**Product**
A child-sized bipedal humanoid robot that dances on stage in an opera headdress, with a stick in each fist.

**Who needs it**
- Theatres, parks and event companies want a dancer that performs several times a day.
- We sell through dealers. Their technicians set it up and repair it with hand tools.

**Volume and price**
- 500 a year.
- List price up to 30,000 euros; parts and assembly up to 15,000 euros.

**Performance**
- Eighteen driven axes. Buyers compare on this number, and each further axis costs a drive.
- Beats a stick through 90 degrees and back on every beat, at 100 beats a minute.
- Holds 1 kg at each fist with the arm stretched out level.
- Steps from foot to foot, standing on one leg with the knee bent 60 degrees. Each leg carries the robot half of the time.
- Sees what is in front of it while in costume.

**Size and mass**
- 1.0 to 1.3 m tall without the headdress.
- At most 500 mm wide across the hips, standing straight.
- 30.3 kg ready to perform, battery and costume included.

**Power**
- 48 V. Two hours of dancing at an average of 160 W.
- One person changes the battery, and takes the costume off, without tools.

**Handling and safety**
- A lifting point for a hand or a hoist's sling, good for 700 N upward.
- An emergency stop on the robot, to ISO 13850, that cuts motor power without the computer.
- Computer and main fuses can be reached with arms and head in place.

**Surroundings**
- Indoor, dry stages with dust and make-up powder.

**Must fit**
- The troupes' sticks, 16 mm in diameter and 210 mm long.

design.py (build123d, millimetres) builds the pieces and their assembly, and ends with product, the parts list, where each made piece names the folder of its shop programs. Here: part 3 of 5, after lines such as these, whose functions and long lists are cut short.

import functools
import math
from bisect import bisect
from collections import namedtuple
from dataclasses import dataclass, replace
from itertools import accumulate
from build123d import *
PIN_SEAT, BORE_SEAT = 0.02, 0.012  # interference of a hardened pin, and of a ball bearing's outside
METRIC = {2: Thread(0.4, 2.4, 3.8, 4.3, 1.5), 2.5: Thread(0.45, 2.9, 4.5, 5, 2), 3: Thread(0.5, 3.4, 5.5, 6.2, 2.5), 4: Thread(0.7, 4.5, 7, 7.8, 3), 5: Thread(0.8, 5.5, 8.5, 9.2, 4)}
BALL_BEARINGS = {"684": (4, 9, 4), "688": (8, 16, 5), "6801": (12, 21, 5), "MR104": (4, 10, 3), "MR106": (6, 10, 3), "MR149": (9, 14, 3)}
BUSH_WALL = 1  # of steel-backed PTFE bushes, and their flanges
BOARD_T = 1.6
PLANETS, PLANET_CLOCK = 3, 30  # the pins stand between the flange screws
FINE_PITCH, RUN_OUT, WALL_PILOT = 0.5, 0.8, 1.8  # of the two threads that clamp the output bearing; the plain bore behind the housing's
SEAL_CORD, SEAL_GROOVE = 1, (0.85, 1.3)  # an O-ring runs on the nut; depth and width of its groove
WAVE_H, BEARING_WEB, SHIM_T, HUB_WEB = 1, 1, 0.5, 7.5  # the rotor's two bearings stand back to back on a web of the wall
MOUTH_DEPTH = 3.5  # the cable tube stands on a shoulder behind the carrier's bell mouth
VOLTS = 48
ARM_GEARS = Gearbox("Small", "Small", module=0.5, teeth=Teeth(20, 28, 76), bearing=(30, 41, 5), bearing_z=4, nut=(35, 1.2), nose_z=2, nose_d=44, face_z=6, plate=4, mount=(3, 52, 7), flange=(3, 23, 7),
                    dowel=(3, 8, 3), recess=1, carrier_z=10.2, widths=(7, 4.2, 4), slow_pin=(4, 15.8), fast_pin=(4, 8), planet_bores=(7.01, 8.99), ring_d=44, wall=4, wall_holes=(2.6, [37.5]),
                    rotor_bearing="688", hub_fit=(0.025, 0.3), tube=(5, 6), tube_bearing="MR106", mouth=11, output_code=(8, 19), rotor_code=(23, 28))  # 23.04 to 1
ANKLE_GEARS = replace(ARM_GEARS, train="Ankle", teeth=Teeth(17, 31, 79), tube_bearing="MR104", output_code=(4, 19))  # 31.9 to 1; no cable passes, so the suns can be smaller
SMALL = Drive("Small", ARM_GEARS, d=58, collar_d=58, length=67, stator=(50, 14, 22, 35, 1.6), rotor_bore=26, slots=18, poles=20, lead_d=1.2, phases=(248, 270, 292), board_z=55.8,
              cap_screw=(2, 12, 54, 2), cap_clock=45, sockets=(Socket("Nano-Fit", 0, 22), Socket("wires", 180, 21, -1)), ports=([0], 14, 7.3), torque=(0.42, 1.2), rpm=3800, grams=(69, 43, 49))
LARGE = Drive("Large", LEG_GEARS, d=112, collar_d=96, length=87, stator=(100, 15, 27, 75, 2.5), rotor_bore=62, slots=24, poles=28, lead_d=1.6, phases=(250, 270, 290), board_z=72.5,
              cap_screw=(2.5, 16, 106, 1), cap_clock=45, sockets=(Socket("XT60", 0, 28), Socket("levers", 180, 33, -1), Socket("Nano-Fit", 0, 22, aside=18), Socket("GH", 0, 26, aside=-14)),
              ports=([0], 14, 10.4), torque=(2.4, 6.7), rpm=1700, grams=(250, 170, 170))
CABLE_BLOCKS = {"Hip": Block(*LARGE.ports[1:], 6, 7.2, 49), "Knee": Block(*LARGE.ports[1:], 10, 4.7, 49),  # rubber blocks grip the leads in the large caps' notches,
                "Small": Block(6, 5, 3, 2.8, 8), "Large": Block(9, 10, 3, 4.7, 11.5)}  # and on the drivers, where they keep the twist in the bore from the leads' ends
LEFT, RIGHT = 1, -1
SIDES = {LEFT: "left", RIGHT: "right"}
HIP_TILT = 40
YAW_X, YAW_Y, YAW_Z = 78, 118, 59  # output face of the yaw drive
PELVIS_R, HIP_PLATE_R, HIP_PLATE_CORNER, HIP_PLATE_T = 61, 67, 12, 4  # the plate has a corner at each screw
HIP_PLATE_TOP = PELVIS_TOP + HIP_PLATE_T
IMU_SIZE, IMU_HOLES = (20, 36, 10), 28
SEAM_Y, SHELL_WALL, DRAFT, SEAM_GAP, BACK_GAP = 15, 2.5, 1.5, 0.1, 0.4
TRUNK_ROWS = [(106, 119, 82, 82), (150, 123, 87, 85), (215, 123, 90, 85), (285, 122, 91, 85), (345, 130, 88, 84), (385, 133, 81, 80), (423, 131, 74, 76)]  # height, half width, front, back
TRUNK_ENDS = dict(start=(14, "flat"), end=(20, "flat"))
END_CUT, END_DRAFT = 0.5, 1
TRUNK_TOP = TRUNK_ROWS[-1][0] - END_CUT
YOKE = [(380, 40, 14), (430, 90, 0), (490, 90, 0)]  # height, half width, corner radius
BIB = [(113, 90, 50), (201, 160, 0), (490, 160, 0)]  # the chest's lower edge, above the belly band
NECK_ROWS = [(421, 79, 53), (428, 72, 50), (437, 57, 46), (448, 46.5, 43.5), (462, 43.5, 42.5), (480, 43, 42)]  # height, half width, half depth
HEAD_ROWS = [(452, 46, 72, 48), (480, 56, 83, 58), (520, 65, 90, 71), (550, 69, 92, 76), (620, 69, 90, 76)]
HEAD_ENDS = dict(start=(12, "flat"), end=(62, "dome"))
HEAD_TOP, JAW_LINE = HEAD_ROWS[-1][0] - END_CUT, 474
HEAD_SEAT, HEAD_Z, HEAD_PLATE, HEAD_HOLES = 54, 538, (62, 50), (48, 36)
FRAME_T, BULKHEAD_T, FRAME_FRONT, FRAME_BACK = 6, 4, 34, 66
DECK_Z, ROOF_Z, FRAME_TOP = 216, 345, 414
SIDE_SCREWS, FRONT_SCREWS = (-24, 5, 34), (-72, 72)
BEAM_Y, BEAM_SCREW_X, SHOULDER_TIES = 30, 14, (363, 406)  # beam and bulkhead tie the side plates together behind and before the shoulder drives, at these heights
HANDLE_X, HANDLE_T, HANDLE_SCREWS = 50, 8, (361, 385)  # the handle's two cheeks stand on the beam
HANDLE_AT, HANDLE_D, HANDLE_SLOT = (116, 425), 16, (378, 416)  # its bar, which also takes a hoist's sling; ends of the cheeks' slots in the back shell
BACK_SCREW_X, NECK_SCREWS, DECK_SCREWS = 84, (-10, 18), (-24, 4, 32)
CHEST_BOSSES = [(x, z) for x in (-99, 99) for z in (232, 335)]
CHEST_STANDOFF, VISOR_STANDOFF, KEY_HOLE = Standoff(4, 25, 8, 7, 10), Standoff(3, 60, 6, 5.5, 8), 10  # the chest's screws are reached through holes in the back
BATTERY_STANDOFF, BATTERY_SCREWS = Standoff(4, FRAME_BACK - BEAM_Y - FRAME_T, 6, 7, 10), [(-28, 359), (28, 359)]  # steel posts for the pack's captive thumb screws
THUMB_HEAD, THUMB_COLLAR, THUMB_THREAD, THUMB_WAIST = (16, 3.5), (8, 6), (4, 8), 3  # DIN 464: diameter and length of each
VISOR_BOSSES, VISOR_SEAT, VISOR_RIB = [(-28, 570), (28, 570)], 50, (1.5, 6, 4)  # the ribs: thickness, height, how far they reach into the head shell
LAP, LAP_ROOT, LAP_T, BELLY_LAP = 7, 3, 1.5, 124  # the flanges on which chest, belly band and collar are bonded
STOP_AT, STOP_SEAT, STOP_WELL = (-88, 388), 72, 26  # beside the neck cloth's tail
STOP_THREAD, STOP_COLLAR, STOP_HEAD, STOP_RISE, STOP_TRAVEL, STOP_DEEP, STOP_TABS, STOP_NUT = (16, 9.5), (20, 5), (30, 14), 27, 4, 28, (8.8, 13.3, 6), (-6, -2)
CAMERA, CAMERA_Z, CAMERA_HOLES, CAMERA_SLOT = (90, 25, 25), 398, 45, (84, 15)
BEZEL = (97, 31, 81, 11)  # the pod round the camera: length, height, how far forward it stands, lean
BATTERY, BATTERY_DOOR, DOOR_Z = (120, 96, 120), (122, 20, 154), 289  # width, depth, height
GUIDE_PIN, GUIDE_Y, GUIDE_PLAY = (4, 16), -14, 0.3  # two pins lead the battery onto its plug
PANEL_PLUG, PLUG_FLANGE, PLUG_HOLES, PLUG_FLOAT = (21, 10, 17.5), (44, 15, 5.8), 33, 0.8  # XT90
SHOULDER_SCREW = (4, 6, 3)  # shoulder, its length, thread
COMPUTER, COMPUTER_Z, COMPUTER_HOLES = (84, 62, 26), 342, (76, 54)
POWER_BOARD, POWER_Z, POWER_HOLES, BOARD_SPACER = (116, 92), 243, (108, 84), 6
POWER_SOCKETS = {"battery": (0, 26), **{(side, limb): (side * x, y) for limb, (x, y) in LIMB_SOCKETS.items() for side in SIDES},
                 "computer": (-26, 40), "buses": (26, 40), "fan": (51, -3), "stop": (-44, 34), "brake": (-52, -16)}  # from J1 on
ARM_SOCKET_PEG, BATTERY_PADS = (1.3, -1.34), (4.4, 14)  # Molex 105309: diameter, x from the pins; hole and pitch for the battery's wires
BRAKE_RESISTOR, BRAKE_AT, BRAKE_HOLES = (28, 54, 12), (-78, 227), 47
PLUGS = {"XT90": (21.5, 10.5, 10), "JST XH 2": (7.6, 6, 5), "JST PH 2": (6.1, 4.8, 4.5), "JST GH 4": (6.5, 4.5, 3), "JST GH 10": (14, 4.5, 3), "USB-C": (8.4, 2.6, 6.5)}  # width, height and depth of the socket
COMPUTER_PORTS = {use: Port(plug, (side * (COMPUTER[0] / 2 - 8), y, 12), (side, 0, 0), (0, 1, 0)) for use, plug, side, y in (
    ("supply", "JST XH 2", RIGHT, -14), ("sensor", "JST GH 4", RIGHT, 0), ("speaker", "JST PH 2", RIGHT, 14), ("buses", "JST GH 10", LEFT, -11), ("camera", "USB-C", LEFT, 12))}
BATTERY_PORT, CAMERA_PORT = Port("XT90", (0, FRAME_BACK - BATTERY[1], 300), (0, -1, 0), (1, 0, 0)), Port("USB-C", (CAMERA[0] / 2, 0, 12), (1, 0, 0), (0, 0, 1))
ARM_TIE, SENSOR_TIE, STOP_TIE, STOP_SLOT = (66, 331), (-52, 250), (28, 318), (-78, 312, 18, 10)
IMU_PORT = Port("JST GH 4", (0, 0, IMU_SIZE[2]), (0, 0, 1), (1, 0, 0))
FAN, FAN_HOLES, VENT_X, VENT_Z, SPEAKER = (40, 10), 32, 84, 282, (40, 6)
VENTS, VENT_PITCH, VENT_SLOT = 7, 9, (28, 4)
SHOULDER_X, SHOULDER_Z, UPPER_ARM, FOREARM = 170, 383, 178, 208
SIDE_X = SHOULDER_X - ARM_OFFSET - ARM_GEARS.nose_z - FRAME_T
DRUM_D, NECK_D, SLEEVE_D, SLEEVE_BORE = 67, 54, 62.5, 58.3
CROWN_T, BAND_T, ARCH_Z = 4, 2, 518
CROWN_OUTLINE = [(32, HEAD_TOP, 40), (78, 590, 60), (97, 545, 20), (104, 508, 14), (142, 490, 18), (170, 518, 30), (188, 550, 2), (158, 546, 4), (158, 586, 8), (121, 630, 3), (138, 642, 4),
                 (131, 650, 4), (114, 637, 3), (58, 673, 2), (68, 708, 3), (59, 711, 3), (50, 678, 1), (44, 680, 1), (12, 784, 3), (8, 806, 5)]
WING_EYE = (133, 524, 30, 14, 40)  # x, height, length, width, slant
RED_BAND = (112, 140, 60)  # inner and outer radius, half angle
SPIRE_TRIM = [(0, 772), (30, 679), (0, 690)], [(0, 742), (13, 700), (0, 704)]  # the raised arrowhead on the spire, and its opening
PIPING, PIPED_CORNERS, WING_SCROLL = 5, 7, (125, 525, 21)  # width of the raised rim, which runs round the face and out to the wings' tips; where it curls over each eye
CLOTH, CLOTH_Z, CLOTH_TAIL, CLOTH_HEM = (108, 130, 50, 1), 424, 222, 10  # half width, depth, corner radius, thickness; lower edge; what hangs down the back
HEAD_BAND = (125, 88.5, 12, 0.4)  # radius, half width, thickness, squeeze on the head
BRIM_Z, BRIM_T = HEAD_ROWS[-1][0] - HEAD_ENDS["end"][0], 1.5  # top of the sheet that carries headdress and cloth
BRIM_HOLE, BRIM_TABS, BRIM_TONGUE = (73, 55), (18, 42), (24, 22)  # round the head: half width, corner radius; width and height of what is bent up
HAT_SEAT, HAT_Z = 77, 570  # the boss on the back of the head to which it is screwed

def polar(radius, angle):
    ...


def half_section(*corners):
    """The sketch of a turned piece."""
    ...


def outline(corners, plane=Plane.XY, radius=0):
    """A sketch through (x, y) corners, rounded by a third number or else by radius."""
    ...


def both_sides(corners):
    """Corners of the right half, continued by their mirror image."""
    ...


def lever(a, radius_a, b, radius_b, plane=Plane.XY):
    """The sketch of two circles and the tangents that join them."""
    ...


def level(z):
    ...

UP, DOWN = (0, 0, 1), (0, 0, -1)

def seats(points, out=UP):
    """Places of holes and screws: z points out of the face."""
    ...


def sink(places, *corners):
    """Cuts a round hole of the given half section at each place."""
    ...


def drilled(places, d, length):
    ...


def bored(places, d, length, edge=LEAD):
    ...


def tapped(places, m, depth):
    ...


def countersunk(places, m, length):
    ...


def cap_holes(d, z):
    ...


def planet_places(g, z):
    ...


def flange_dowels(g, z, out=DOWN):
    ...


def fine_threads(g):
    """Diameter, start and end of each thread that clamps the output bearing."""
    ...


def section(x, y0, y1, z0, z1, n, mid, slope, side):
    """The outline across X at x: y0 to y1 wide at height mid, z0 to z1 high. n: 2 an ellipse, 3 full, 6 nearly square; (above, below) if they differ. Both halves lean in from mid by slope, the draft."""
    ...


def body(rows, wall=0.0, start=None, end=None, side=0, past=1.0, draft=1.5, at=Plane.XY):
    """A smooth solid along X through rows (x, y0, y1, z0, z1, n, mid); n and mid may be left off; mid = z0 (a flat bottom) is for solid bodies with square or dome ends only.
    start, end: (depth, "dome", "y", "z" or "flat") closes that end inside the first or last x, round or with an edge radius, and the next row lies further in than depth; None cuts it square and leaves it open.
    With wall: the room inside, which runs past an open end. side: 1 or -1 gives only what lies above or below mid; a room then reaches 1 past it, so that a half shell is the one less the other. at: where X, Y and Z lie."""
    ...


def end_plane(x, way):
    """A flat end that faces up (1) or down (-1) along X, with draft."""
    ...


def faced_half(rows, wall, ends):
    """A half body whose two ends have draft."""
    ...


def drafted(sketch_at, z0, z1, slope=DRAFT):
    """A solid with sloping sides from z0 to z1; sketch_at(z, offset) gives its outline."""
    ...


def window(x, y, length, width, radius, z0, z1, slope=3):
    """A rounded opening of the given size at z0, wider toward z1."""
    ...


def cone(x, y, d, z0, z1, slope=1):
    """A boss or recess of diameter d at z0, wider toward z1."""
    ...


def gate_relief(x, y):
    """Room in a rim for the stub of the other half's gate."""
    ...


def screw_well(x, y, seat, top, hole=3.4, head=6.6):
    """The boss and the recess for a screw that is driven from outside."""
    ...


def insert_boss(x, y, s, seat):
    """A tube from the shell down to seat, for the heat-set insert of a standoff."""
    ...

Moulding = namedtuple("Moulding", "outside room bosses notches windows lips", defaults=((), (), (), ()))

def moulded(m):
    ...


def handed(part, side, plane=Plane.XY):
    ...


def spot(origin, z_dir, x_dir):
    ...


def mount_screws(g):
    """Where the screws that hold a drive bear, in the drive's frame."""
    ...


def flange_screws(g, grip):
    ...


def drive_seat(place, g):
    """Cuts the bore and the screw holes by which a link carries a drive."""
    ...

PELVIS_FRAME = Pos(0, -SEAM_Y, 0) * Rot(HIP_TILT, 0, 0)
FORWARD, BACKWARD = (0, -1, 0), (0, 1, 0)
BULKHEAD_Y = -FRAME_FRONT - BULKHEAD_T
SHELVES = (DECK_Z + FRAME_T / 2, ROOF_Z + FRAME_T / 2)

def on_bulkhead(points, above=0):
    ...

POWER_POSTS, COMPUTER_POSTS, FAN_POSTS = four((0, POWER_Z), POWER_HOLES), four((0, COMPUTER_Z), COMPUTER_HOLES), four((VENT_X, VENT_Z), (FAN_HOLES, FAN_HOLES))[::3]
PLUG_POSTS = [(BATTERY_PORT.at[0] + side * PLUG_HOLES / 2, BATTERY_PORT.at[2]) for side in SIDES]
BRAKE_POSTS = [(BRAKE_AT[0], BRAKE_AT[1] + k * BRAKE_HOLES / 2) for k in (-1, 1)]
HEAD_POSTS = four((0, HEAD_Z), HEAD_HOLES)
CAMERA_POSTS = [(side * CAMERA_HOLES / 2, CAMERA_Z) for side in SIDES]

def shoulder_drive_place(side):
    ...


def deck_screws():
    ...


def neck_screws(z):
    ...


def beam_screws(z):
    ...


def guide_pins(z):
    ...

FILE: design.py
def make_shelf(z):
    """Floor or roof of the battery bay."""
    middle = z + FRAME_T / 2
    with BuildPart() as shelf:
        extrude(outline(both_sides([(SIDE_X, -FRAME_FRONT), (SIDE_X, 46, 10), (BACK_SCREW_X + 10, FRAME_BACK, 6)]), level(z)), FRAME_T, UP)
        with BuildSketch(level(z)):
            with GridLocations(120, 1, 2, 1):
                with Locations((0, 23)):
                    RectangleRounded(64, 58, 10)
        extrude(amount=FRAME_T, mode=Mode.SUBTRACT)
        for side in SIDES:
            tapped(seats([(side * SIDE_X, y, middle) for y in SIDE_SCREWS], (side, 0, 0)), 3, 7)
        tapped(seats([(x, -FRAME_FRONT, middle) for x in FRONT_SCREWS], FORWARD), 3, 7)
        tapped(seats([(x, FRAME_BACK, middle) for x in (-BACK_SCREW_X, BACK_SCREW_X)], BACKWARD), 3, 7)
        countersunk(deck_screws() if z == DECK_Z else neck_screws(z), 4, FRAME_T)
        if z == DECK_Z:
            drilled(guide_pins(z + FRAME_T), GUIDE_PIN[0] - PIN_SEAT, FRAME_T)
        else:
            countersunk(beam_screws(z), 3, FRAME_T)
    return shelf.part


def side_screws(side):
    places = [*[(y, z) for y in SIDE_SCREWS for z in SHELVES], *[(BEAM_Y + FRAME_T / 2, z) for z in SHOULDER_TIES]]
    return seats([(side * (SIDE_X + FRAME_T), *p) for p in places], (side, 0, 0))


def corner_screws(side, above=0):
    """Through the bulkhead into a side plate's front edge."""
    return on_bulkhead([(side * (SIDE_X + FRAME_T / 2), z) for z in SHOULDER_TIES], above)


def make_side_plate(side):
    wall, seat = Plane.YZ.offset(SIDE_X), shoulder_drive_place(LEFT)
    with BuildPart() as plate:
        extrude(outline([(-FRAME_FRONT, DECK_Z - 3), (42, DECK_Z - 3), (42, FRAME_TOP), (-FRAME_FRONT, FRAME_TOP)], wall, 2), FRAME_T, (1, 0, 0))
        extrude(outline([(-22, 231), (20, 231), (20, 336), (-22, 336)], wall, 9), FRAME_T, (1, 0, 0), mode=Mode.SUBTRACT)
        drilled([seat * Pos(0, 0, ARM_GEARS.nose_z + FRAME_T)], SMALL.d + 0.6, FRAME_T - ARM_GEARS.plate)
        drive_seat(seat, ARM_GEARS)
        countersunk(side_screws(LEFT), 3, FRAME_T)
        tapped(corner_screws(LEFT, -BULKHEAD_T), 3, 8.5)
    return handed(plate.part, side, Plane.YZ)


def handle_screws():
    return seats([(side * HANDLE_X, BEAM_Y, z) for side in SIDES for z in HANDLE_SCREWS], FORWARD)


def make_shoulder_beam():
    face, foot = Plane.XZ.offset(-BEAM_Y), ROOF_Z + FRAME_T
    with BuildPart() as beam:
        extrude(outline(both_sides([(SIDE_X, foot), (SIDE_X, FRAME_TOP)]), face, 2), FRAME_T, BACKWARD)
        for left, right, bottom in ((-92, -64, foot + 14), (-36, 36, foot + 17), (64, 92, foot + 14)):
            extrude(outline([(left, bottom), (right, bottom), (right, FRAME_TOP - 13), (left, FRAME_TOP - 13)], face, 10), FRAME_T, BACKWARD, mode=Mode.SUBTRACT)
        for side in SIDES:
            tapped(seats([(side * SIDE_X, BEAM_Y + FRAME_T / 2, z) for z in SHOULDER_TIES], (side, 0, 0)), 3, 7)
        tapped(beam_screws(foot), 3, 7)
        countersunk(handle_screws(), 4, FRAME_T)
        drilled(battery_screws(BEAM_Y + FRAME_T), BATTERY_STANDOFF.m, FRAME_T)  # tapped
    return beam.part


def make_handle_cheek():
    """Its lower edge rises at the angle at which the back shell comes off."""
    face, foot, length, root, tip = BEAM_Y + FRAME_T, ROOF_Z + FRAME_T + 3, 104, 20, 10
    along = lambda distance: Vector(HANDLE_AT) - Vector(polar(distance, HIP_TILT - math.degrees(math.asin((root - tip) / length))))
    with BuildPart() as cheek:
        with BuildSketch(Plane.YZ):
            add(lever(along(length), root, HANDLE_AT, tip))
            with Locations((face, foot)):
                Rectangle(length, length, align=Align.MIN, mode=Mode.INTERSECT)
            add(lever(along(69), 8, along(22), 4.5), mode=Mode.SUBTRACT)
        extrude(amount=HANDLE_T / 2, both=True)
        tapped(seats([(0, face, z) for z in HANDLE_SCREWS], FORWARD), 4, 11)
        drilled(seats([(HANDLE_T / 2, *HANDLE_AT)], (1, 0, 0)), METRIC[5].clear, HANDLE_T)
    return cheek.part


def make_handle_bar():
    length = 2 * HANDLE_X - HANDLE_T
    with BuildPart() as bar:
        Cylinder(HANDLE_D / 2, length)
        for side in SIDES:
            tapped(seats([(0, 0, side * length / 2)], (0, 0, side)), 5, 14)
    return bar.part


def make_bulkhead():
    face, low, edge = Plane.XZ.offset(FRAME_FRONT), POWER_Z - POWER_BOARD[1] / 2 - 1, SIDE_X + FRAME_T
    with BuildPart() as bulkhead:
        extrude(outline(both_sides([(44, DECK_Z - 3, 4), (48, low, 4), (94, low, 6), (SIDE_X, DECK_Z - 3, 6), (SIDE_X, ROOF_Z, 6), (edge, ROOF_Z + 10, 6), (edge, FRAME_TOP - 2, 4)]), face), BULKHEAD_T, FORWARD)
        with BuildSketch(face):
            with Locations((0, 256)):
                RectangleRounded(88, 58, 8)
            with Locations(BATTERY_PORT.at[::2]):
                RectangleRounded(*[size + 2 * PLUG_FLOAT + 0.4 for size in PANEL_PLUG[:2]], 0.5)
            with Locations(STOP_SLOT[:2]):
                RectangleRounded(*STOP_SLOT[2:], 3)
            with Locations((0, COMPUTER_Z)):
                RectangleRounded(60, 50, 8)
            with Locations((-VENT_X, VENT_Z), (VENT_X, VENT_Z)):
                Circle(18)
            with Locations((-58, SHOULDER_Z - 3), (58, SHOULDER_Z - 3)):
                RectangleRounded(22, 30, 6)
            with Locations((-88, SHOULDER_Z - 3), (88, SHOULDER_Z - 3)):
                RectangleRounded(24, 44, 6)
        extrude(amount=BULKHEAD_T, mode=Mode.SUBTRACT)
        countersunk(on_bulkhead([(x, z) for x in FRONT_SCREWS for z in SHELVES]), 3, BULKHEAD_T)
        drilled(corner_screws(LEFT) + corner_screws(RIGHT), METRIC[3].clear, BULKHEAD_T)
        drilled(on_bulkhead(POWER_POSTS + COMPUTER_POSTS + FAN_POSTS + PLUG_POSTS + BRAKE_POSTS), 3, BULKHEAD_T)  # tapped
        drilled(on_bulkhead(CAMERA_POSTS), METRIC[3].clear, BULKHEAD_T)  # the depth camera's two M3, 45 apart
        drilled(on_bulkhead(CHEST_BOSSES), 4.8, BULKHEAD_T)
    return bulkhead.part


def head_plate_screws(y):
    return seats([(0, y, HEAD_Z + k * HEAD_HOLES[1] / 2) for k in (-1, 1)], BACKWARD)


def head_screws(y):
    return seats([(x, y, z) for x, z in HEAD_POSTS], BACKWARD)


def make_neck_post():
    foot, seat = ROOF_Z + FRAME_T, HEAD_SEAT - FRAME_T
    with BuildPart() as post:
        extrude(outline([(-18, foot), (26, foot), (20, 480, 30), (seat, 510, 4), (seat, 566, 4), (24, 566, 16), (-4, 490, 40)], Plane.YZ), 4, both=True)
        tapped(neck_screws(foot), 4, 11)
        tapped(head_plate_screws(seat), 4, 8)
    return post.part


def make_head_plate():
    with BuildPart() as plate:
        with BuildSketch(Plane.XZ.offset(-HEAD_SEAT)):
            with Locations((0, HEAD_Z)):
                RectangleRounded(*HEAD_PLATE, 7)
        extrude(amount=FRAME_T)
        countersunk(head_plate_screws(HEAD_SEAT), 4, FRAME_T)
        drilled(head_screws(HEAD_SEAT), 3, FRAME_T)  # tapped
    return plate.part


def make_power_board():
    with BuildPart() as board:
        with BuildSketch():
            RectangleRounded(*POWER_BOARD, 3)
            with GridLocations(*POWER_HOLES, 2, 2):
                Circle(1.6, mode=Mode.SUBTRACT)
            with Locations([Pos(*POWER_SOCKETS[side, "arm"]) * Pos(ARM_SOCKET_PEG[1], 0) for side in SIDES]):
                Circle(ARM_SOCKET_PEG[0] / 2, mode=Mode.SUBTRACT)
            with Locations(POWER_SOCKETS["battery"]), GridLocations(BATTERY_PADS[1], 1, 2, 1):
                Circle(BATTERY_PADS[0] / 2, mode=Mode.SUBTRACT)
        extrude(amount=BOARD_T)
    return board.part


# ---------------------------------------------------------------- bought units in the trunk
def sockets(*ports):
    for port in ports:
        with BuildSketch(Plane(port.at, port.row, port.out)) as mouth:
            Rectangle(*PLUGS[port.plug][:2])
            if port.plug == "XT90":  # the shroud goes over the socket's body
                Rectangle(PANEL_PLUG[0] - 2.2, PANEL_PLUG[1] - 2.2, mode=Mode.SUBTRACT)
        extrude(mouth.sketch, -PLUGS[port.plug][2], mode=Mode.SUBTRACT)


def battery_screws(y=FRAME_BACK + BATTERY_DOOR[1]):
    return seats([(x, y, z) for x, z in BATTERY_SCREWS], BACKWARD)


def make_battery():
    width, depth, high = BATTERY
    middle, back = DOOR_Z, Plane.XZ.offset(-FRAME_BACK)
    with BuildPart() as pack:
        with BuildSketch(back):
            with Locations((0, DECK_Z + FRAME_T + high / 2)):
                RectangleRounded(width, high, 6)
        extrude(amount=depth)
        with BuildSketch(back):
            with Locations((0, middle)):
                RectangleRounded(BATTERY_DOOR[0], BATTERY_DOOR[2], 8)
        extrude(amount=-BATTERY_DOOR[1])
        chamfer(pack.faces().sort_by(Axis.Y)[-1].edges(), 1)
        with BuildSketch(back.offset(-BATTERY_DOOR[1])):  # grip
            with Locations((0, middle + 30)):
                SlotOverall(76, 22)
        extrude(amount=15, mode=Mode.SUBTRACT)
        sink(seats([(0, FRAME_BACK + BATTERY_DOOR[1], middle - 30)], BACKWARD), (14, 0), (18, 0), (18, -1.5), (14, -1.5))  # power button
        drilled(battery_screws(), THUMB_WAIST + 0.4, BATTERY_DOOR[1])
        drilled(battery_screws(FRAME_BACK + 12), THUMB_THREAD[0] + 1, 12)  # a loosened screw's thread draws back to here
        sockets(BATTERY_PORT)
        chamfer(pack.faces().filter_by(Axis.Y).group_by(Axis.Y)[0].sort_by(SortBy.AREA)[-1].inner_wires()[0].edges(), 2 * PLUG_FLOAT)  # leads the plug in
    return pack.part


def make_battery_plug():
    """Its flange floats on two shoulder screws, so that the battery centres it as it goes in."""
    width, high, length = PANEL_PLUG
    with BuildPart() as plug:
        with BuildSketch():
            SlotOverall(*PLUG_FLANGE[:2])
            with GridLocations(PLUG_HOLES, 1, 2, 1):
                Circle(SHOULDER_SCREW[0] / 2 + PLUG_FLOAT, mode=Mode.SUBTRACT)
        extrude(amount=PLUG_FLANGE[2])
        Box(width, high, length, align=(Align.CENTER, Align.CENTER, Align.MAX))
        with BuildSketch(level(-length)):
            Rectangle(width - 1.7, high - 1.7)
        extrude(amount=PLUGS["XT90"][2], mode=Mode.SUBTRACT)
    return plug.part


def make_computer():
    width, length, high = COMPUTER
    with BuildPart() as computer:
        with BuildSketch():
            RectangleRounded(width, length, 3)
            with GridLocations(*COMPUTER_HOLES, 2, 2):
                Circle(1.7, mode=Mode.SUBTRACT)
        extrude(amount=3)
        Box(width - 16, length, high, align=(Align.CENTER, Align.CENTER, Align.MIN))
        with BuildSketch(level(high)):  # heat sink
            with GridLocations(6, 1, 10, 1):
                Rectangle(4, length)
        extrude(amount=-9, mode=Mode.SUBTRACT)
        sockets(*COMPUTER_PORTS.values())
    return computer.part


def make_depth_camera():
    with BuildPart() as camera:
        with BuildSketch():
            SlotOverall(*CAMERA[:2])
        extrude(amount=CAMERA[2])
        chamfer(camera.faces().sort_by(Axis.Z)[-1].edges(), 1.5)
        bored([Pos(x, 0, CAMERA[2]) for x in (-32, -12, 18, 32)], 8, 1.5, 1)
        drilled(seats([(x, 0, 0) for x, _ in CAMERA_POSTS], DOWN), 3, 5)
        sockets(CAMERA_PORT)
    return camera.part


def make_inertial_sensor():
    with BuildPart() as sensor:
        Box(*IMU_SIZE[:2], 4, align=(Align.CENTER, Align.CENTER, Align.MIN))
        Box(IMU_SIZE[0], IMU_SIZE[0], IMU_SIZE[2], align=(Align.CENTER, Align.CENTER, Align.MIN))
        drilled([Pos(0, k * IMU_HOLES / 2, 4) for k in (-1, 1)], METRIC[3].clear, 4)
        sockets(IMU_PORT)
    return sensor.part


def make_brake_resistor():
    width, length, high = BRAKE_RESISTOR
    with BuildPart() as resistor:
        Box(width, length, 2, align=(Align.CENTER, Align.CENTER, Align.MIN))
        Box(width, BRAKE_HOLES - 8, high, align=(Align.CENTER, Align.CENTER, Align.MIN))
        drilled([Pos(0, k * BRAKE_HOLES / 2, 2) for k in (-1, 1)], METRIC[3].clear, 2)
    return resistor.part


def make_stop_body():
    (d, length), (collar, high) = STOP_THREAD, STOP_COLLAR
    with BuildPart() as stop:
        revolve(half_section((0, -length), (d, -length), (d, 0), (collar, 0), (collar, high, 1), (d - 2.7, high), (d - 2.7, 0), (0, 0)), Axis.Z)
    return stop.part


def make_stop_head():
    (d, high), stem = STOP_HEAD, STOP_THREAD[0] - 3
    with BuildPart() as head:
        revolve(half_section((0, STOP_TRAVEL), (stem, STOP_TRAVEL), (stem, STOP_RISE - high), (d, STOP_RISE - high, 1), (d, STOP_RISE), (0, STOP_RISE)), Axis.Z)
        fillet(head.edges().sort_by(Axis.Z)[-1], high / 2)
    return head.part


def make_stop_nut():
    with BuildPart() as nut:
        with BuildSketch(level(STOP_NUT[0])):
            Circle(STOP_COLLAR[0] / 2)
            Circle(STOP_THREAD[0] / 2, mode=Mode.SUBTRACT)
            with PolarLocations(STOP_COLLAR[0] / 2, 12):
                Circle(1, mode=Mode.SUBTRACT)
        extrude(amount=STOP_NUT[1] - STOP_NUT[0])
    return nut.part


def make_stop_contacts():
    top, (across, along, tab) = -STOP_THREAD[1], STOP_TABS
    with BuildPart() as contacts:
        with BuildSketch(level(top)):
            RectangleRounded(STOP_COLLAR[0], STOP_COLLAR[0], 2)
        extrude(amount=-6)
        with BuildSketch(level(top)):
            with GridLocations(across, 1, 2, 1):
                Rectangle(across - 0.3, along + 4.5)
        extrude(amount=-STOP_DEEP - top)
        with BuildSketch(level(-STOP_DEEP)):
            with GridLocations(across, along, 2, 2):
                Rectangle(2.8, 0.5)
        extrude(amount=-tab)
    return contacts.part


def make_fan():
    with BuildPart() as fan:
        with BuildSketch():
            RectangleRounded(FAN[0], FAN[0], 3)
            Circle(FAN[0] / 2 - 1.5, mode=Mode.SUBTRACT)
            Circle(9)
            with PolarLocations(13.5, 7):
                Rectangle(12.5, 2, rotation=25)
            with GridLocations(FAN_HOLES, FAN_HOLES, 2, 2):
                Circle(1.7, mode=Mode.SUBTRACT)
        extrude(amount=FAN[1])
    return fan.part


def make_speaker():
    d, high = SPEAKER
    with BuildPart() as speaker:
        revolve(half_section((0, 2), (d - 6, 0), (d, 0), (d, 2), (d / 2, high - 2), (d / 2, high + 4, 0.5), (0, high + 4)), Axis.Z)
    return speaker.part


# ================================================================ shells of trunk and head: x up, z away from the seam
FRONT_SHELL, BACK_SHELL = spot((0, 0, 0), FORWARD, UP), spot((0, 0, 0), BACKWARD, UP)


@functools.cache
def trunk_half(front, wall=0.0):
    return faced_half([(z, half, ahead if front else behind, 4.5 if front else 5) for z, half, ahead, behind in TRUNK_ROWS], wall, TRUNK_ENDS)


def across(rows, gap, slope):
    """A prism along z over (height, half width, corner radius) rows, which hold at the chest's face."""
    def sketch(z, _):
        grow = gap + (75 - z) * math.tan(math.radians(slope))
        half = [(x - grow * (k == 0), y + grow, r) for k, (x, y, r) in enumerate(rows)]
        return outline([*half, *[(x, -y, r) for x, y, r in reversed(half)]], level(z))
    return drafted(sketch, -3, 100)


def under_hip_plate(shell):
    """All that lies below the hip plate, in a shell's frame."""
    edge = [(shell.inverse() * PELVIS_FRAME * Pos(0, y, HIP_PLATE_TOP + 1)).position for y in (YAW_Y - 80, YAW_Y + HIP_PLATE_R + 6)]
    behind = math.copysign(120, edge[1].Z)
    with BuildPart() as room:
        extrude(outline([*[(p.X, p.Z) for p in edge], (edge[1].X + 4, behind), (edge[0].X, behind)], Plane.XZ), 200, both=True)
    return room.part


def shoulder_holes(slant=0):
    """slant: their lower edge runs out at the angle at which the shell comes off, so that the arms can stay on."""
    middle = Vector(SHOULDER_Z, -1)
    with BuildPart() as holes:
        for side in SIDES:
            with BuildSketch(Plane.XZ.offset(side * SIDE_X)):
                SlotCenterPoint(middle - Vector(polar(16, 90 - slant)), middle, NECK_D + 4)
            extrude(amount=side * 40)
    return holes.solids()


def neck_half(wall=0.0):
    """The collar's flare; with a wall, the room inside it."""
    rows = NECK_ROWS
    if wall:
        rows = [(rows[0][0] - 5, rows[0][1] - 1, rows[0][2] - 1), *[(z, y - wall * k, d - wall) for (z, y, d), k in zip(rows[1:-1], (1.8, 1.7, 1.15, 1))], (rows[-1][0] + 1, rows[-1][1] - wall, rows[-1][2] - wall)]
    solid = Solid.make_loft([section(z, -y, y, -d, d, 2.2, -2 if wall else -1, math.tan(math.radians(DRAFT)), 1) for z, y, d in rows])
    return solid if wall else solid.split(Plane.XY).split(end_plane(rows[-1][0] - END_CUT, 1), Keep.BOTTOM)


def beyond(rows, gap, slope):
    """All of a trunk half's block that lies outside the prism over rows."""
    with BuildPart() as block:
        with Locations((260, 0, 48)):
            Box(440, 300, 100)
        add(across(rows, gap, slope), mode=Mode.SUBTRACT)
    return block.part


def lap_flange(rows):
    """The boss, notch and window by which a front shell ends at the prism over rows, and reaches on under its neighbour."""
    return across(rows, LAP_ROOT, -1) - trunk_half(True, SHELL_WALL + LAP_T), across(rows, -LAP, 1), across(rows, SEAM_GAP, -1) - trunk_half(True, SHELL_WALL)


def camera_pod(wall=0.0):
    """It stands out of the collar; with a wall, the room inside it."""
    length, high, front, lean = BEZEL
    face = Plane((CAMERA_Z, 0, front), z_dir=(math.tan(math.radians(lean)), 0, 1))
    return window(CAMERA_Z, 0, high - 2 * wall, length - 2 * wall, high / 2 - wall - 0.5, 85, 66, DRAFT).split(face.offset(-wall), Keep.BOTTOM)


def chest_shell():
    root, edge, step = lap_flange(YOKE)
    bosses = [insert_boss(z, x, CHEST_STANDOFF, CHEST_STANDOFF.length - BULKHEAD_Y) for x, z in CHEST_BOSSES]
    return Moulding(trunk_half(True), trunk_half(True, SHELL_WALL), [root, *bosses], [beyond(BIB, 0, -1), edge, camera_pod(SHELL_WALL), under_hip_plate(FRONT_SHELL), *shoulder_holes()], [step])


def make_chest_shell():
    return moulded(chest_shell())


def belly_band():
    """Its flanges are at the sides, above the rounded lower edge."""
    _, edge, step = lap_flange(BIB)
    sides = beyond(YOKE, 0, 0).split(end_plane(BELLY_LAP, 1)) - trunk_half(True, SHELL_WALL + LAP_T)
    return Moulding(trunk_half(True), trunk_half(True, SHELL_WALL), [sides], [edge, under_hip_plate(FRONT_SHELL)], [step])


def make_belly_band():
    return moulded(belly_band())


def front_collar():
    length, high = CAMERA_SLOT
    slot = window(CAMERA_Z, 0, high, length, high / 2 - 0.5, 66, 100)
    neck = neck_half().split(end_plane(HEAD_ROWS[0][0] - 2, 1), Keep.BOTTOM)  # ends below the visor, so that the chest comes off with the head in place
    return Moulding(trunk_half(True).fuse(neck, camera_pod()), trunk_half(True, SHELL_WALL), notches=[beyond(YOKE, 0, -1), neck_half(SHELL_WALL), camera_pod(SHELL_WALL)], windows=[slot])


def make_front_collar():
    return moulded(front_collar())


def rear_collar():
    with BuildPart(end_plane(TRUNK_TOP + SEAM_GAP, 1)) as trunk:
        Box(200, 200, 10, align=(Align.CENTER, Align.CENTER, Align.MAX))
    return Moulding(neck_half(), neck_half(SHELL_WALL), notches=[trunk.part])


def make_rear_collar():
    return moulded(rear_collar())

def back_shell():
    wells = [screw_well(z, side * BACK_SCREW_X, FRAME_BACK - BACK_GAP, 100) for side in SIDES for z in SHELVES]
    wells.append(screw_well(*STOP_AT[::-1], STOP_SEAT - SHELL_WALL, 100, STOP_THREAD[0] + 0.2, STOP_WELL))
    key_holes = [cone(z, x, KEY_HOLE, 60, 100) for x, z in CHEST_BOSSES]
    door = window(DOOR_Z, 0, BATTERY_DOOR[2] + 1, BATTERY_DOOR[0] + 1, 8.5, 76, 100)
    vents = [window(VENT_Z + (k - VENTS // 2) * VENT_PITCH, side * VENT_X, *VENT_SLOT[::-1], 1.8, 70, 100, 2) for side in SIDES for k in range(VENTS)]
    slots = [window(sum(HANDLE_SLOT) / 2, side * HANDLE_X, HANDLE_SLOT[1] - HANDLE_SLOT[0], HANDLE_T + 1, 0.5, 60, 100, DRAFT) for side in SIDES]
    with BuildPart() as neck_hole:
        extrude(outline(both_sides([(32, -3), (28, 32, 10)]), Plane.YZ.offset(TRUNK_TOP - 10)), 20, (1, 0, 0))
    return Moulding(trunk_half(False), trunk_half(False, SHELL_WALL), [boss for boss, _ in wells], [neck_hole.part, *shoulder_holes(HIP_TILT)],
                    [door, under_hip_plate(BACK_SHELL), *vents, *slots, *key_holes, *[well for _, well in wells]])


def make_back_shell():
    return moulded(back_shell())


def head_half(front):
    rows = [(z, half, ahead if front else behind, 2.6 if front else 2.3) for z, half, ahead, behind in HEAD_ROWS]
    outside, room = faced_half(rows, 0, HEAD_ENDS), faced_half(rows, SHELL_WALL, HEAD_ENDS)
    relief = gate_relief(554, -68)
    if not front:
        bosses, wells = zip(*[screw_well(z, x, seat, 90) for posts, seat in ((HEAD_POSTS, HEAD_SEAT), (VISOR_BOSSES, VISOR_SEAT)) for x, z in posts])
        floor = HAT_SEAT - CHEST_STANDOFF.stud - 1
        outside = outside.split(end_plane(JAW_LINE, -1), Keep.BOTTOM).fuse(cone(HAT_Z, 0, 10, HAT_SEAT, floor, 3))
        return Moulding(outside, room, [*bosses, cone(HAT_Z, 0, 9, floor, 90)], [relief], [*wells, cone(HAT_Z, 0, CHEST_STANDOFF.m + 1, floor, 90, 0)])
    with BuildPart() as neck_hole:
        with BuildSketch(Plane.YZ.offset(JAW_LINE)):
            with Locations((0, -2)):
                Ellipse(9, 15)  # goes round the neck post
        extrude(amount=-40)
    (t, high, reach), walls = VISOR_RIB, [(z, side, half - SHELL_WALL - 0.5) for z, half, *_ in HEAD_ROWS[1:3] for side in SIDES]
    bosses = [insert_boss(z, x, VISOR_STANDOFF, 2 * VISOR_STANDOFF.length - VISOR_SEAT) for x, z in VISOR_BOSSES]
    ribs = [window(z, side * y, t, 2 * high, 0.5, 0, 70, 0.6) for z, side, y in walls]
    lips = [window(z, side * (y - high / 2), t - 0.3, high - 0.4, 0.4, -reach, 0, DRAFT) for z, side, y in walls]
    return Moulding(outside, room, bosses + ribs, [neck_hole.part, relief], lips=lips)


def make_visor():
    return moulded(head_half(front=True))


def make_head_shell():
    return moulded(head_half(front=False))


# ================================================================ costume: x to the left, y up, z forward
def make_headdress():
    x, z, length, width, slant = WING_EYE
    with BuildPart() as crown:
        extrude(outline(both_sides(CROWN_OUTLINE)), CROWN_T, UP)
        with BuildSketch():
            for side in SIDES:
                with Locations((side * x, z)):
                    SlotOverall(length, width, rotation=side * slant)
        extrude(amount=CROWN_T, mode=Mode.SUBTRACT)
    return crown.part


def make_piping():
    (*edge, (tip_x, tip_z, _)), (x, z, radius) = CROWN_OUTLINE[:PIPED_CORNERS], WING_SCROLL
    with BuildPart() as piping:
        with BuildSketch():
            field = outline(both_sides([*edge, (tip_x, tip_z), (tip_x, 2 * tip_z)]))
            add(field)
            add(offset(field, -PIPING, mode=Mode.PRIVATE), mode=Mode.SUBTRACT)
            for side in SIDES:
                with Locations((side * x, z)):
                    SlotArc(Edge.make_circle(radius, start_angle=90 + side * 35 - 60, end_angle=90 + side * 35 + 60), PIPING)
            add(outline(both_sides(CROWN_OUTLINE)), mode=Mode.INTERSECT)
        extrude(amount=BAND_T, dir=UP)
    return piping.part


def make_spire_trim():
    with BuildPart() as trim:
        for corners, mode in zip(SPIRE_TRIM, (Mode.ADD, Mode.SUBTRACT)):
            extrude(outline(both_sides(corners), radius=1), BAND_T, UP, mode=mode)
    return trim.part


def on_arch(radius, angle):
    x, y = polar(radius, 90 + angle)
    return x, ARCH_Z + y


def make_brow_band():
    inner, outer, angle = RED_BAND
    with BuildPart() as band:
        with BuildSketch():
            with BuildLine():
                for radius in (inner, outer):
                    ThreePointArc(*[on_arch(radius, a) for a in (-angle, 0, angle)])
                for a in (-angle, angle):
                    Line(on_arch(inner, a), on_arch(outer, a))
            make_face()
        extrude(amount=BAND_T, dir=UP)
    return band.part


def make_head_band():
    """Lies on the head from ear to ear, and backs the headdress."""
    (radius, half, t, squeeze), dome = HEAD_BAND, HEAD_ENDS["end"][0]
    with BuildPart() as band:
        with BuildSketch():
            with Locations((0, ARCH_Z)):
                Circle(radius)
            with Locations((0, BRIM_Z)):
                Rectangle(2 * half, radius, align=(Align.CENTER, Align.MIN), mode=Mode.INTERSECT)
                Ellipse(HEAD_ROWS[-1][1] - squeeze, dome - squeeze, mode=Mode.SUBTRACT)
        extrude(amount=t)
    return band.part


def make_ball(d):
    """A bead or pompom, flat where it is glued on."""
    with BuildPart() as ball:
        with Locations((0, 0, 0.4 * d)):
            Sphere(d / 2)
        split(bisect_by=Plane.XY)
    return ball.part


def fold(corner, first, second, t, plane):
    """The section of a sheet that is bent square at its outer corner; first and second: how far its legs reach along the plane's two axes."""
    (u, v), du, dv = corner, math.copysign(t, first), math.copysign(t, second)
    return outline([(u, v, 2 * t), (u + first, v), (u + first, v + dv), (u + du, v + dv, t), (u + du, v + second), (u, v + second)], plane)


def hat_screw(above=0):
    return seats([(0, HAT_SEAT + above, HAT_Z)], BACKWARD)[0]


def make_brim():
    """In the trunk's frame: two tabs carry the headdress, and a tongue is screwed to the head."""
    (half, depth, corner, gap), (hole, round_hole), t = CLOTH, BRIM_HOLE, BRIM_T
    front, under = CROWN_T / 2, BRIM_Z - t
    with BuildPart() as brim:
        with BuildSketch(level(under)):
            add(outline(both_sides([(hole, HAT_SEAT + 3 * t, round_hole), (hole, front + 3 * t, 2), (half - gap, front + 3 * t), (half - gap, depth - gap, corner - gap)])))
            for side in SIDES:
                add(lever((side * 24, 104), 10, (side * 66, 94), 10), mode=Mode.SUBTRACT)
        extrude(amount=t, dir=UP)
        for side in SIDES:
            extrude(fold((front, under), 3 * t, BRIM_TABS[1], t, Plane.YZ.offset(side * (half - gap))), BRIM_TABS[0], (-side, 0, 0))
        extrude(fold((HAT_SEAT, under), 3 * t, BRIM_TONGUE[1], t, Plane.YZ), BRIM_TONGUE[0] / 2, both=True)
        drilled([hat_screw(t)], METRIC[THUMB_THREAD[0]].clear, t)
    return brim.part


def make_neck_cloth():
    """In the trunk's frame. It hangs from three hems on the brim, and a tab at each front edge is sewn to the headdress; its cut edges are sealed hot."""
    (half, depth, corner, t), front = CLOTH, CROWN_T / 2
    flat, start, top = half - corner, front + 3 * t, BRIM_Z - 2 * t
    with BuildPart() as cloth:  # its loose folds are left out
        extrude(outline(both_sides([(half, depth, corner), (half, start), (half + t, start), (half + t, depth + t, corner + t)]), level(CLOTH_Z)), top - CLOTH_Z, UP)
        extrude(outline(both_sides([(flat - t, depth), (flat - t, depth + t)]), level(CLOTH_Z)), CLOTH_TAIL, DOWN)
        extrude(fold((depth + t, BRIM_Z + t), -CLOTH_HEM - 2 * t, -3 * t, t, Plane.YZ), flat - t, both=True)
        for side in SIDES:
            extrude(fold((side * (half + t), BRIM_Z + t), -side * (CLOTH_HEM + 2 * t), -3 * t, t, Plane.XZ.offset(-CLOTH_HEM)), depth - corner - t - CLOTH_HEM, BACKWARD)
            extrude(fold((side * half, front), side * (CLOTH_HEM + 2 * t), 3 * t, t, level(top)), BRIM_TABS[1], DOWN)
    return cloth.part


# ================================================================ the parts list, filled as the robot is put together
PIECES, PLACES, BODIES, HOLDS = {}, {}, {"trunk": []}, {}
JOINS, JOINTS, COUPLES, LOOPS, STOPS, DRIVEN, HARNESSES = [], [], [], [], [], [], []
SILVER, BLACK = "#b4b2b8 paint", "#17171a paint"
AL, AL_HARD, TOUGH_STEEL, GEAR_STEEL = "aluminium 6061-T6", "aluminium 7075-T6", "alloy steel 42CrMo4", "case-hardening steel 16MnCr5"


def made(piece, material, finish, **more):
    PIECES[piece] = {"folder": piece.lower().replace(" ", "_"), "material": material, "finish": finish, **more}
    return piece


def bought(piece, name, **more):
    PIECES[piece] = {"bought": name, **more}
    return piece


def standoff(piece, s, metal):
    threads = [{"male": male, "d": s.m, "pitch": METRIC[s.m].pitch, "from": [0, 0, z], "to": [0, 0, z - depth]} for male, z, depth in ((True, 0, s.stud), (False, s.length, s.socket))]
    return bought(piece, f"male-female hexagon standoff M{s.m} x {s.length} + {s.stud}, {s.flats} across flats, {metal}", material=metal, finish=metal,
                  grams=round(s.length * s.flats ** 2 / (430 if metal == "aluminium" else 150), 1), threads=threads)


def thumb_screw(piece, name, waist=0):
    m, length = THUMB_THREAD
    return bought(piece, name, material="stainless steel", finish="stainless steel", grams=round(8.5 + waist / 18, 1),
                  threads=[{"male": True, "d": m, "pitch": METRIC[m].pitch, "from": [0, 0, -waist], "to": [0, 0, -waist - length]}])


def at(frame, *point):
    return [round(v, 4) for v in (frame * Pos(*point)).position]


def way(frame, direction):
    return [round(v, 6) for v in (frame * Pos(*direction)).position - frame.position]


def put(piece, body, place):
    PLACES.setdefault(piece, []).append(place)
    copy = f"{piece}-{len(PLACES[piece])}"
    BODIES.setdefault(body, []).append(copy)
    return copy


def join(how, base, *copies):
    JOINS.extend([copy, base, how] for copy in copies)


def hinge(name, on, moves, frame, axis=UP, **more):
    JOINTS.append({"name": name, "type": "hinge", "on": on, "moves": moves, "at": at(frame, 0, 0, 0), "axis": way(frame, axis), **more})


class Bench:
    """The steps of one sub-assembly; directions are given in its frame."""

    def __init__(self, name, frame):
        self.name, self.frame, self.steps = name, frame, []

    def step(self, copies, side=None, travel=80, frame=None):
        self.steps.append({"put": list(copies), **({"from": way(frame or self.frame, side), "travel": travel} if self.steps and side else {})})
        return copies

    def add(self, piece, body, place, side=None, travel=80, frame=None):
        return self.step([put(piece, body, place)], side, travel, frame)[0]

    def take(self, other, side=None, travel=120, frame=None):
        first = not self.steps
        self.steps.append({"group": other.name, "steps": other.steps})
        self.step(["@" + other.name], None if first else side, travel, frame)

    def screws(self, standard, m, length, body, frame, places, deep=0):
        """Machine screws go in with thread locker."""
        piece = bought(f"{'Cap' if standard == 'ISO4762' else 'Countersunk'} screw M{m}x{length}", f"{standard} M{m}x{length}")
        return self.step([put(piece, body, frame * p) for p in places], UP, length + deep + 6, frame * places[0])

    def dowels(self, size, body, places, into, side=UP, raceway=False):
        """raceway: needles run on them, so they are bearing rollers, which lie under their size."""
        piece, name = ("Planet pin {}x{}", "bearing roller {} h5 x {}, 100Cr6, hardened and ground") if raceway else ("Dowel pin {}x{}", "hardened dowel pin {} m6 x {}, steel, DIN 6325")
        piece = bought(piece.format(*size), name.format(*size), material="hardened steel", finish="ground steel")
        pins = self.step([put(piece, body, p) for p in places], side, size[1] + 40, places[0])
        join("press", into, *pins)
        return pins

    def ball_bearing(self, size, outer_body, inner_body, place, side):
        name, rings = f"BEARING {size}", []
        for ring, body, per_mm in (("outer", outer_body, 0.08), ("inner", inner_body, 0.03)):
            more = {}
            if size.startswith("MR"):
                name = "miniature ball bearing {} x {} x {}".format(*BALL_BEARINGS[size])
                more = dict(material="bearing steel", finish="ground steel", grams=round(per_mm * BALL_BEARINGS[size][1], 1))
            rings.append(put(bought(f"Bearing {size} {ring} ring", name, **more), body, place))
        return self.step(rings, side, 40, place)

    def bush(self, size, body, place, into, side):
        """Presses a steel-backed PTFE bush in; a third size is its flange."""
        bore, length, *flange = size
        name = f"composite bush {bore} x {bore + 2 * BUSH_WALL} x {length}"
        piece = bought(f"{'Flanged bush' if flange else 'Bush'} {bore}x{length}", f"flanged {name}, flange {flange[0]}" if flange else f"wrapped {name}",
                       material="steel, bronze and PTFE", finish="bronze", grams=round(bore * (length + 3 * len(flange)) / 40, 1))
        join("press", into, self.add(piece, body, place, side, 30, place))

    def mount(self, unit):
        """Sets a finished drive into the link that carries it."""
        g = unit.size.gears
        self.take(unit.bench, UP, 100, unit.frame)
        self.screws(*(("ISO10642", 3, 10) if g.small else ("ISO4762", 4, 14)), unit.case, unit.frame, mount_screws(g))

    def tie_mount(self, body, on, place, room=0):
        """room: how far it can be lifted, if it must come in sideways."""
        copy = self.add(bought("Tie mount", "self-adhesive cable tie mount 12.5 x 12.5", material="PA6", finish="black plastic", grams=0.3), body, place, UP, 45, place)
        if room:
            self.steps[-1] = {"put": [copy], "path": [way(place, (0, 0, room)), way(place, (45, 0, 0))]}
        join("glue", on, copy)
        return copy, place

    def inserts(self, s, shell, places):
        insert = bought(f"Insert M{s.m}", f"INSERT M{s.m}x{s.stud}")
        join("press", shell, *self.step([put(insert, "trunk", p) for p in places], UP, 80, places[0]))

    def standoffs(self, s, shell, places, count=1):
        """Heat-set inserts in a shell's bosses, and count standoffs stacked on each."""
        self.inserts(s, shell, places)
        for k in range(count):
            self.step([put(standoff(f"Standoff M{s.m}", s, "aluminium"), "trunk", p * Pos(0, 0, k * s.length)) for p in places], UP, 80, places[0])

    def cable_block(self, title, unit, on, angle=0):
        b = CABLE_BLOCKS[title]
        place = unit.frame * Rot(0, 0, angle) * spot((b.radius, 0, unit.size.board_top + b.high / 2), (1, 0, 0), (0, 1, 0))
        block = self.add(made(f"{title} cable block", "rubber", "black rubber"), unit.case, place, UP, 20, unit.frame)
        join("glue", on, block)
        HOLDS[on] = {"by": block, "at": at(place, 0, 0, b.t / 2), "along": way(place, UP)}

    def close(self, unit):
        d = unit.size
        self.add(made(f"{d.name} rear cap", AL, "black anodised"), unit.case, unit.frame, UP, 20, unit.frame)
        self.screws("ISO4762", *d.cap_screw[:2], unit.case, unit.frame, cap_holes(d, d.length - d.cap_screw[3]))

    def bolt(self, unit, grip, length, standard="ISO4762"):
        """Screws the next link to a drive's output."""
        g = unit.size.gears
        return self.screws(standard, g.flange[0], length, unit.out, unit.flange, flange_screws(g, grip))


Fitted = namedtuple("Fitted", "bench size frame flange case out housing driver")
NEEDLES = {("Leg", "slow"): ("Needle bearing HK0810", "drawn cup needle bearing HK0810, 8 x 12 x 10", 3), ("Leg", "fast"): ("Needle bearing HK0606", "drawn cup needle bearing HK0606, 6 x 10 x 6", 1.5),
           ("Small", "slow"): ("Needle cage", "needle roller and cage bearing K4x7x7, 4 x 7 x 7", 0.5)}  # the small fast planets run on ball bearings


def drive(d, joint, case, out, frame, flange, sense, span=None, centre=0, works=None, leverage=1, through=False):
    """One joint drive, built and greased on its own bench. flange: its frame as the output is turned; sense: 1 if the joint's axis points from the output to the cap;
    centre: where along it the joint lies; works: the joint that it moves by a crank and rod, with that leverage; through: a lead goes on down its bore."""
    g, axis = d.gears, (0, 0, sense)
    rotor, carrier, up = f"{joint} rotor", f"{joint} carrier", lambda z: frame * Pos(0, 0, z)
    steel = lambda name, grade=GEAR_STEEL: made(f"{g.train} {name}", grade, "blackened steel")
    threads = {use: [{"male": use in ("carrier", "wall"), "d": size, "pitch": FINE_PITCH, "from": [0, 0, round(start, 2)], "to": [0, 0, round(end, 2)]}] for use, (size, start, end) in fine_threads(g).items()}
    hinge(joint, case, out, up(centre), axis, **({"range": span} if span else {}))
    mark = (frame.inverse() * flange * Pos(1, 0, 0)).position
    angle, ratio = math.degrees(math.atan2(mark.Y, mark.X)), g.stage_ratio ** 2
    halfway, spinning = frame * Rot(0, 0, angle * g.stage_ratio), frame * Rot(0, 0, angle * ratio)
    hinge(carrier, case, carrier, frame, axis)
    hinge(rotor, case, rotor, frame, axis)
    bench = Bench(f"{joint} drive", frame)

    def planets(stage, z, on, turned, pins):
        """Each planet gets its rolling bearing, and goes onto its pin with it."""
        wheels, (sun_teeth, teeth, ring_teeth) = [], g.teeth
        for k, (place, pin) in enumerate(zip(planet_places(g, z), pins)):
            name, seat = f"{joint} {stage} planet {k + 1}", frame * Rot(0, 0, turned) * place
            turn = (PLANET_CLOCK + k * 360 / PLANETS) * (1 + sun_teeth / teeth) + 180 + (180 - turned * ring_teeth) / teeth
            hinge(name, on, name, seat, axis)
            fitted = Bench(name, frame)
            wheels.append(fitted.add(steel(f"{stage} planet"), name, seat * Rot(0, 0, turn)))
            COUPLES.append({"follows": name, "drive": joint if stage == "slow" else carrier, "ratio": -ring_teeth / teeth, "between": [wheels[-1], ring], "planet": True})
            if (g.name, stage) in NEEDLES:
                piece, title, grams = NEEDLES[g.name, stage]
                needles = fitted.add(bought(piece, title, material="bearing steel", finish="steel", grams=grams), name, seat, UP, 20)
                if not g.small:
                    join("press", wheels[-1], needles)
            else:
                for seated, race in zip((wheels[-1], pin), fitted.ball_bearing("684", name, on, seat, UP)):
                    join("press", seated, race)
            bench.take(fitted, UP, 80)
        return wheels

    housing = bench.add(made(f"{d.name} housing", AL, "black anodised", threads=threads["housing"]), case, frame)
    bench.add(bought(f"{g.name} output seal", f"ORING {g.nut[0]}x{SEAL_CORD}", material="rubber NBR"), case, up(g.bearing_z - SEAL_GROOVE[1] + SEAL_CORD / 2), UP)
    rollers = "crossed roller bearing {} x {} x {}, ".format(*g.bearing) + ("static 2.75 kN" if g.small else "static 7.19 kN")
    bench.step([put(bought(f"{g.name} crossed roller {side} ring", rollers, material="bearing steel", finish="ground steel", grams=11 if g.small else 40),
                    body, up(g.bearing_z)) for side, body in (("outer", case), ("inner", out))], UP)
    pinned = Bench(f"{joint} output carrier", frame)
    output = pinned.add(made(f"{g.name} output carrier", AL_HARD, "aluminium", threads=threads["carrier"]), out, flange)
    pinned.dowels(g.dowel[:2], out, [flange * p for p in flange_dowels(g, g.dowel[1] - g.dowel[2])], output)
    pins = pinned.dowels(g.slow_pin, out, [flange * p for p in planet_places(g, g.pin_z)], output, raceway=True)
    bench.take(pinned, UP, 90)
    bench.add(made(f"{g.name} ring nut", AL_HARD, "black anodised", threads=threads["nut"]), out, flange, DOWN, 20)  # both fine threads go together with thread locker
    if g is ANKLE_GEARS:
        foot = bench.add(made("Ankle shaft bush", AL, "aluminium"), out, up(MOUTH_DEPTH), UP)
        tube = bench.add(made("Ankle encoder shaft", "stainless steel 304", "stainless steel"), out, up(MOUTH_DEPTH), UP)
        join("glue", foot, tube)
    else:
        foot = tube = bench.add(made(f"{g.name} cable tube", "stainless steel 304", "stainless steel"), out, up(MOUTH_DEPTH), UP)
    bench.add(made(f"{g.name} front thrust plate", "spring steel", "steel"), out, flange * Pos(0, 0, g.carrier_z), UP)
    ring = bench.add(steel("ring gear", TOUGH_STEEL), case, up(g.ring_z), UP)
    slow = planets("slow", g.slow_z, out, angle, pins)

    middle = Bench(f"{joint} first carrier", frame)
    disc = middle.add(steel("fast carrier", TOUGH_STEEL), carrier, halfway * Pos(0, 0, g.middle_z))
    sun = middle.add(steel("slow sun"), carrier, halfway * Pos(0, 0, g.slow_z), DOWN, 30)
    pins = middle.dowels(g.fast_pin, carrier, [halfway * p for p in planet_places(g, g.middle_z)], disc, raceway=not g.small)
    bench.take(middle, UP, 80)
    fast = planets("fast", g.fast_z, carrier, angle * g.stage_ratio, pins)
    bench.add(made(f"{g.name} rear thrust plate", "spring steel", "steel"), case, up(g.ring_end), UP)

    motor = f"frameless torque motor {d.stator[0]} x {d.stator[1]}, bore {d.rotor_bore}, {d.torque[0]} N m, {VOLTS} V"
    spindle, journal = Bench(f"{joint} rotor unit", frame), BALL_BEARINGS[g.rotor_bearing][0]
    wall = spindle.add(made(f"{g.name} bearing wall", AL, "aluminium", threads=threads["wall"]), case, frame)
    front = spindle.ball_bearing(g.rotor_bearing, case, rotor, up(d.front_bearing_z), DOWN)
    shaft = spindle.add(steel("rotor shaft"), rotor, spinning, DOWN, 50)
    spindle.add(bought(f"{g.name} wave washer", f"wave spring washer for bearing {g.rotor_bearing}, 20 N", material="spring steel", finish="blackened steel", grams=0.2),
                case, up(d.rear_bearing_z - WAVE_H), UP, 40)
    rear = spindle.ball_bearing(g.rotor_bearing, case, rotor, up(d.rear_bearing_z), UP)
    spindle.add(bought(f"{g.name} shim", f"shim ring {journal} x {journal + 2} x {SHIM_T}, steel", material="steel", finish="steel", grams=round(journal / 75, 2)), rotor, up(d.web_z - SHIM_T), UP, 20)

    bell = Bench(f"{joint} rotor bell", frame)
    hub = bell.add(made(f"{d.name} rotor hub", AL_HARD, "aluminium"), rotor, spinning)
    steady = bell.ball_bearing(g.tube_bearing, rotor, out, up(d.tube_bearing_z), UP)
    magnets = bell.add(bought(f"{d.name} motor rotor", motor, material="steel ring with neodymium magnets", finish="nickel", grams=d.grams[2]), rotor, up(d.stack_z), DOWN, 40)
    fast_code = bell.add(bought(f"{g.name} rotor encoder ring", "magnetic encoder ring {1} x {0} x 1.5".format(*g.rotor_code), material="bonded ferrite", finish="dark grey plastic", grams=1.3), rotor, up(d.hub_end), UP, 20)
    spindle.take(bell, UP, 40)
    bench.take(spindle, UP, 80)
    stack, windings = bench.step([put(bought(f"{d.name} motor stator", motor, material="laminated silicon steel", finish="steel", grams=d.grams[0]), case, up(d.stack_z)),
                                  put(bought(f"{d.name} motor windings", motor, material="copper, potted", finish="copper", grams=d.grams[1]), case, up(d.stack_z))], UP)
    slow_code = bought(f"{g.train} output encoder ring", "magnetic encoder ring {1} x {0} x 1.5, absolute".format(*g.output_code), material="bonded ferrite", finish="dark grey plastic", grams=1.6)
    if g is ANKLE_GEARS:
        join("glue", tube, bench.add(slow_code, out, up(d.code_z), UP, 30))
    else:
        encoder = Bench(f"{joint} output encoder", frame)
        join("press", encoder.add(made(f"{g.name} encoder hub", "acetal (POM)", "white plastic"), out, up(d.code_z)), encoder.add(slow_code, out, up(d.code_z), DOWN, 10), tube)
        bench.take(encoder, UP, 30)
    driver = bench.add(made(f"{d.name} driver board", "FR4", "black plastic"), case, up(d.board_z), UP, 30)

    join("press", housing, ring)
    join("press", disc, sun)
    join("press", wall, front[0])
    join("press", shaft, rear[1], front[1], hub)
    join("press", hub, steady[0])
    join("glue", output, foot)
    join("glue", tube, steady[1])  # round seats in a drive are bonded with retaining compound
    join("glue", hub, magnets, fast_code)
    join("glue", housing, stack, driver)
    join("solder", driver, windings)
    COUPLES.append({"follows": carrier, "drive": joint, "ratio": g.stage_ratio, "between": [sun, slow[0]], "planet": True})
    COUPLES.append({"follows": rotor, "drive": carrier, "ratio": g.stage_ratio, "between": [shaft, fast[0]], "planet": True})
    ratio *= leverage
    DRIVEN.append({"joint": works or joint, "by": [windings, magnets], "rated": round(0.95 * ratio * d.torque[0], 1), "peak": round(0.95 * ratio * d.torque[1]), "speed": round(6 * d.rpm / ratio, -1), "brake": False})
    unit = Fitted(bench, d, frame, flange, case, out, housing, driver)
    if through:
        bench.cable_block(d.name, unit, driver, 180)
    if d is not LARGE:  # those stay open until the lead through the hip is in
        bench.close(unit)
    return unit


def turned(axis, angle):
    return Location((0, 0, 0), axis, angle)
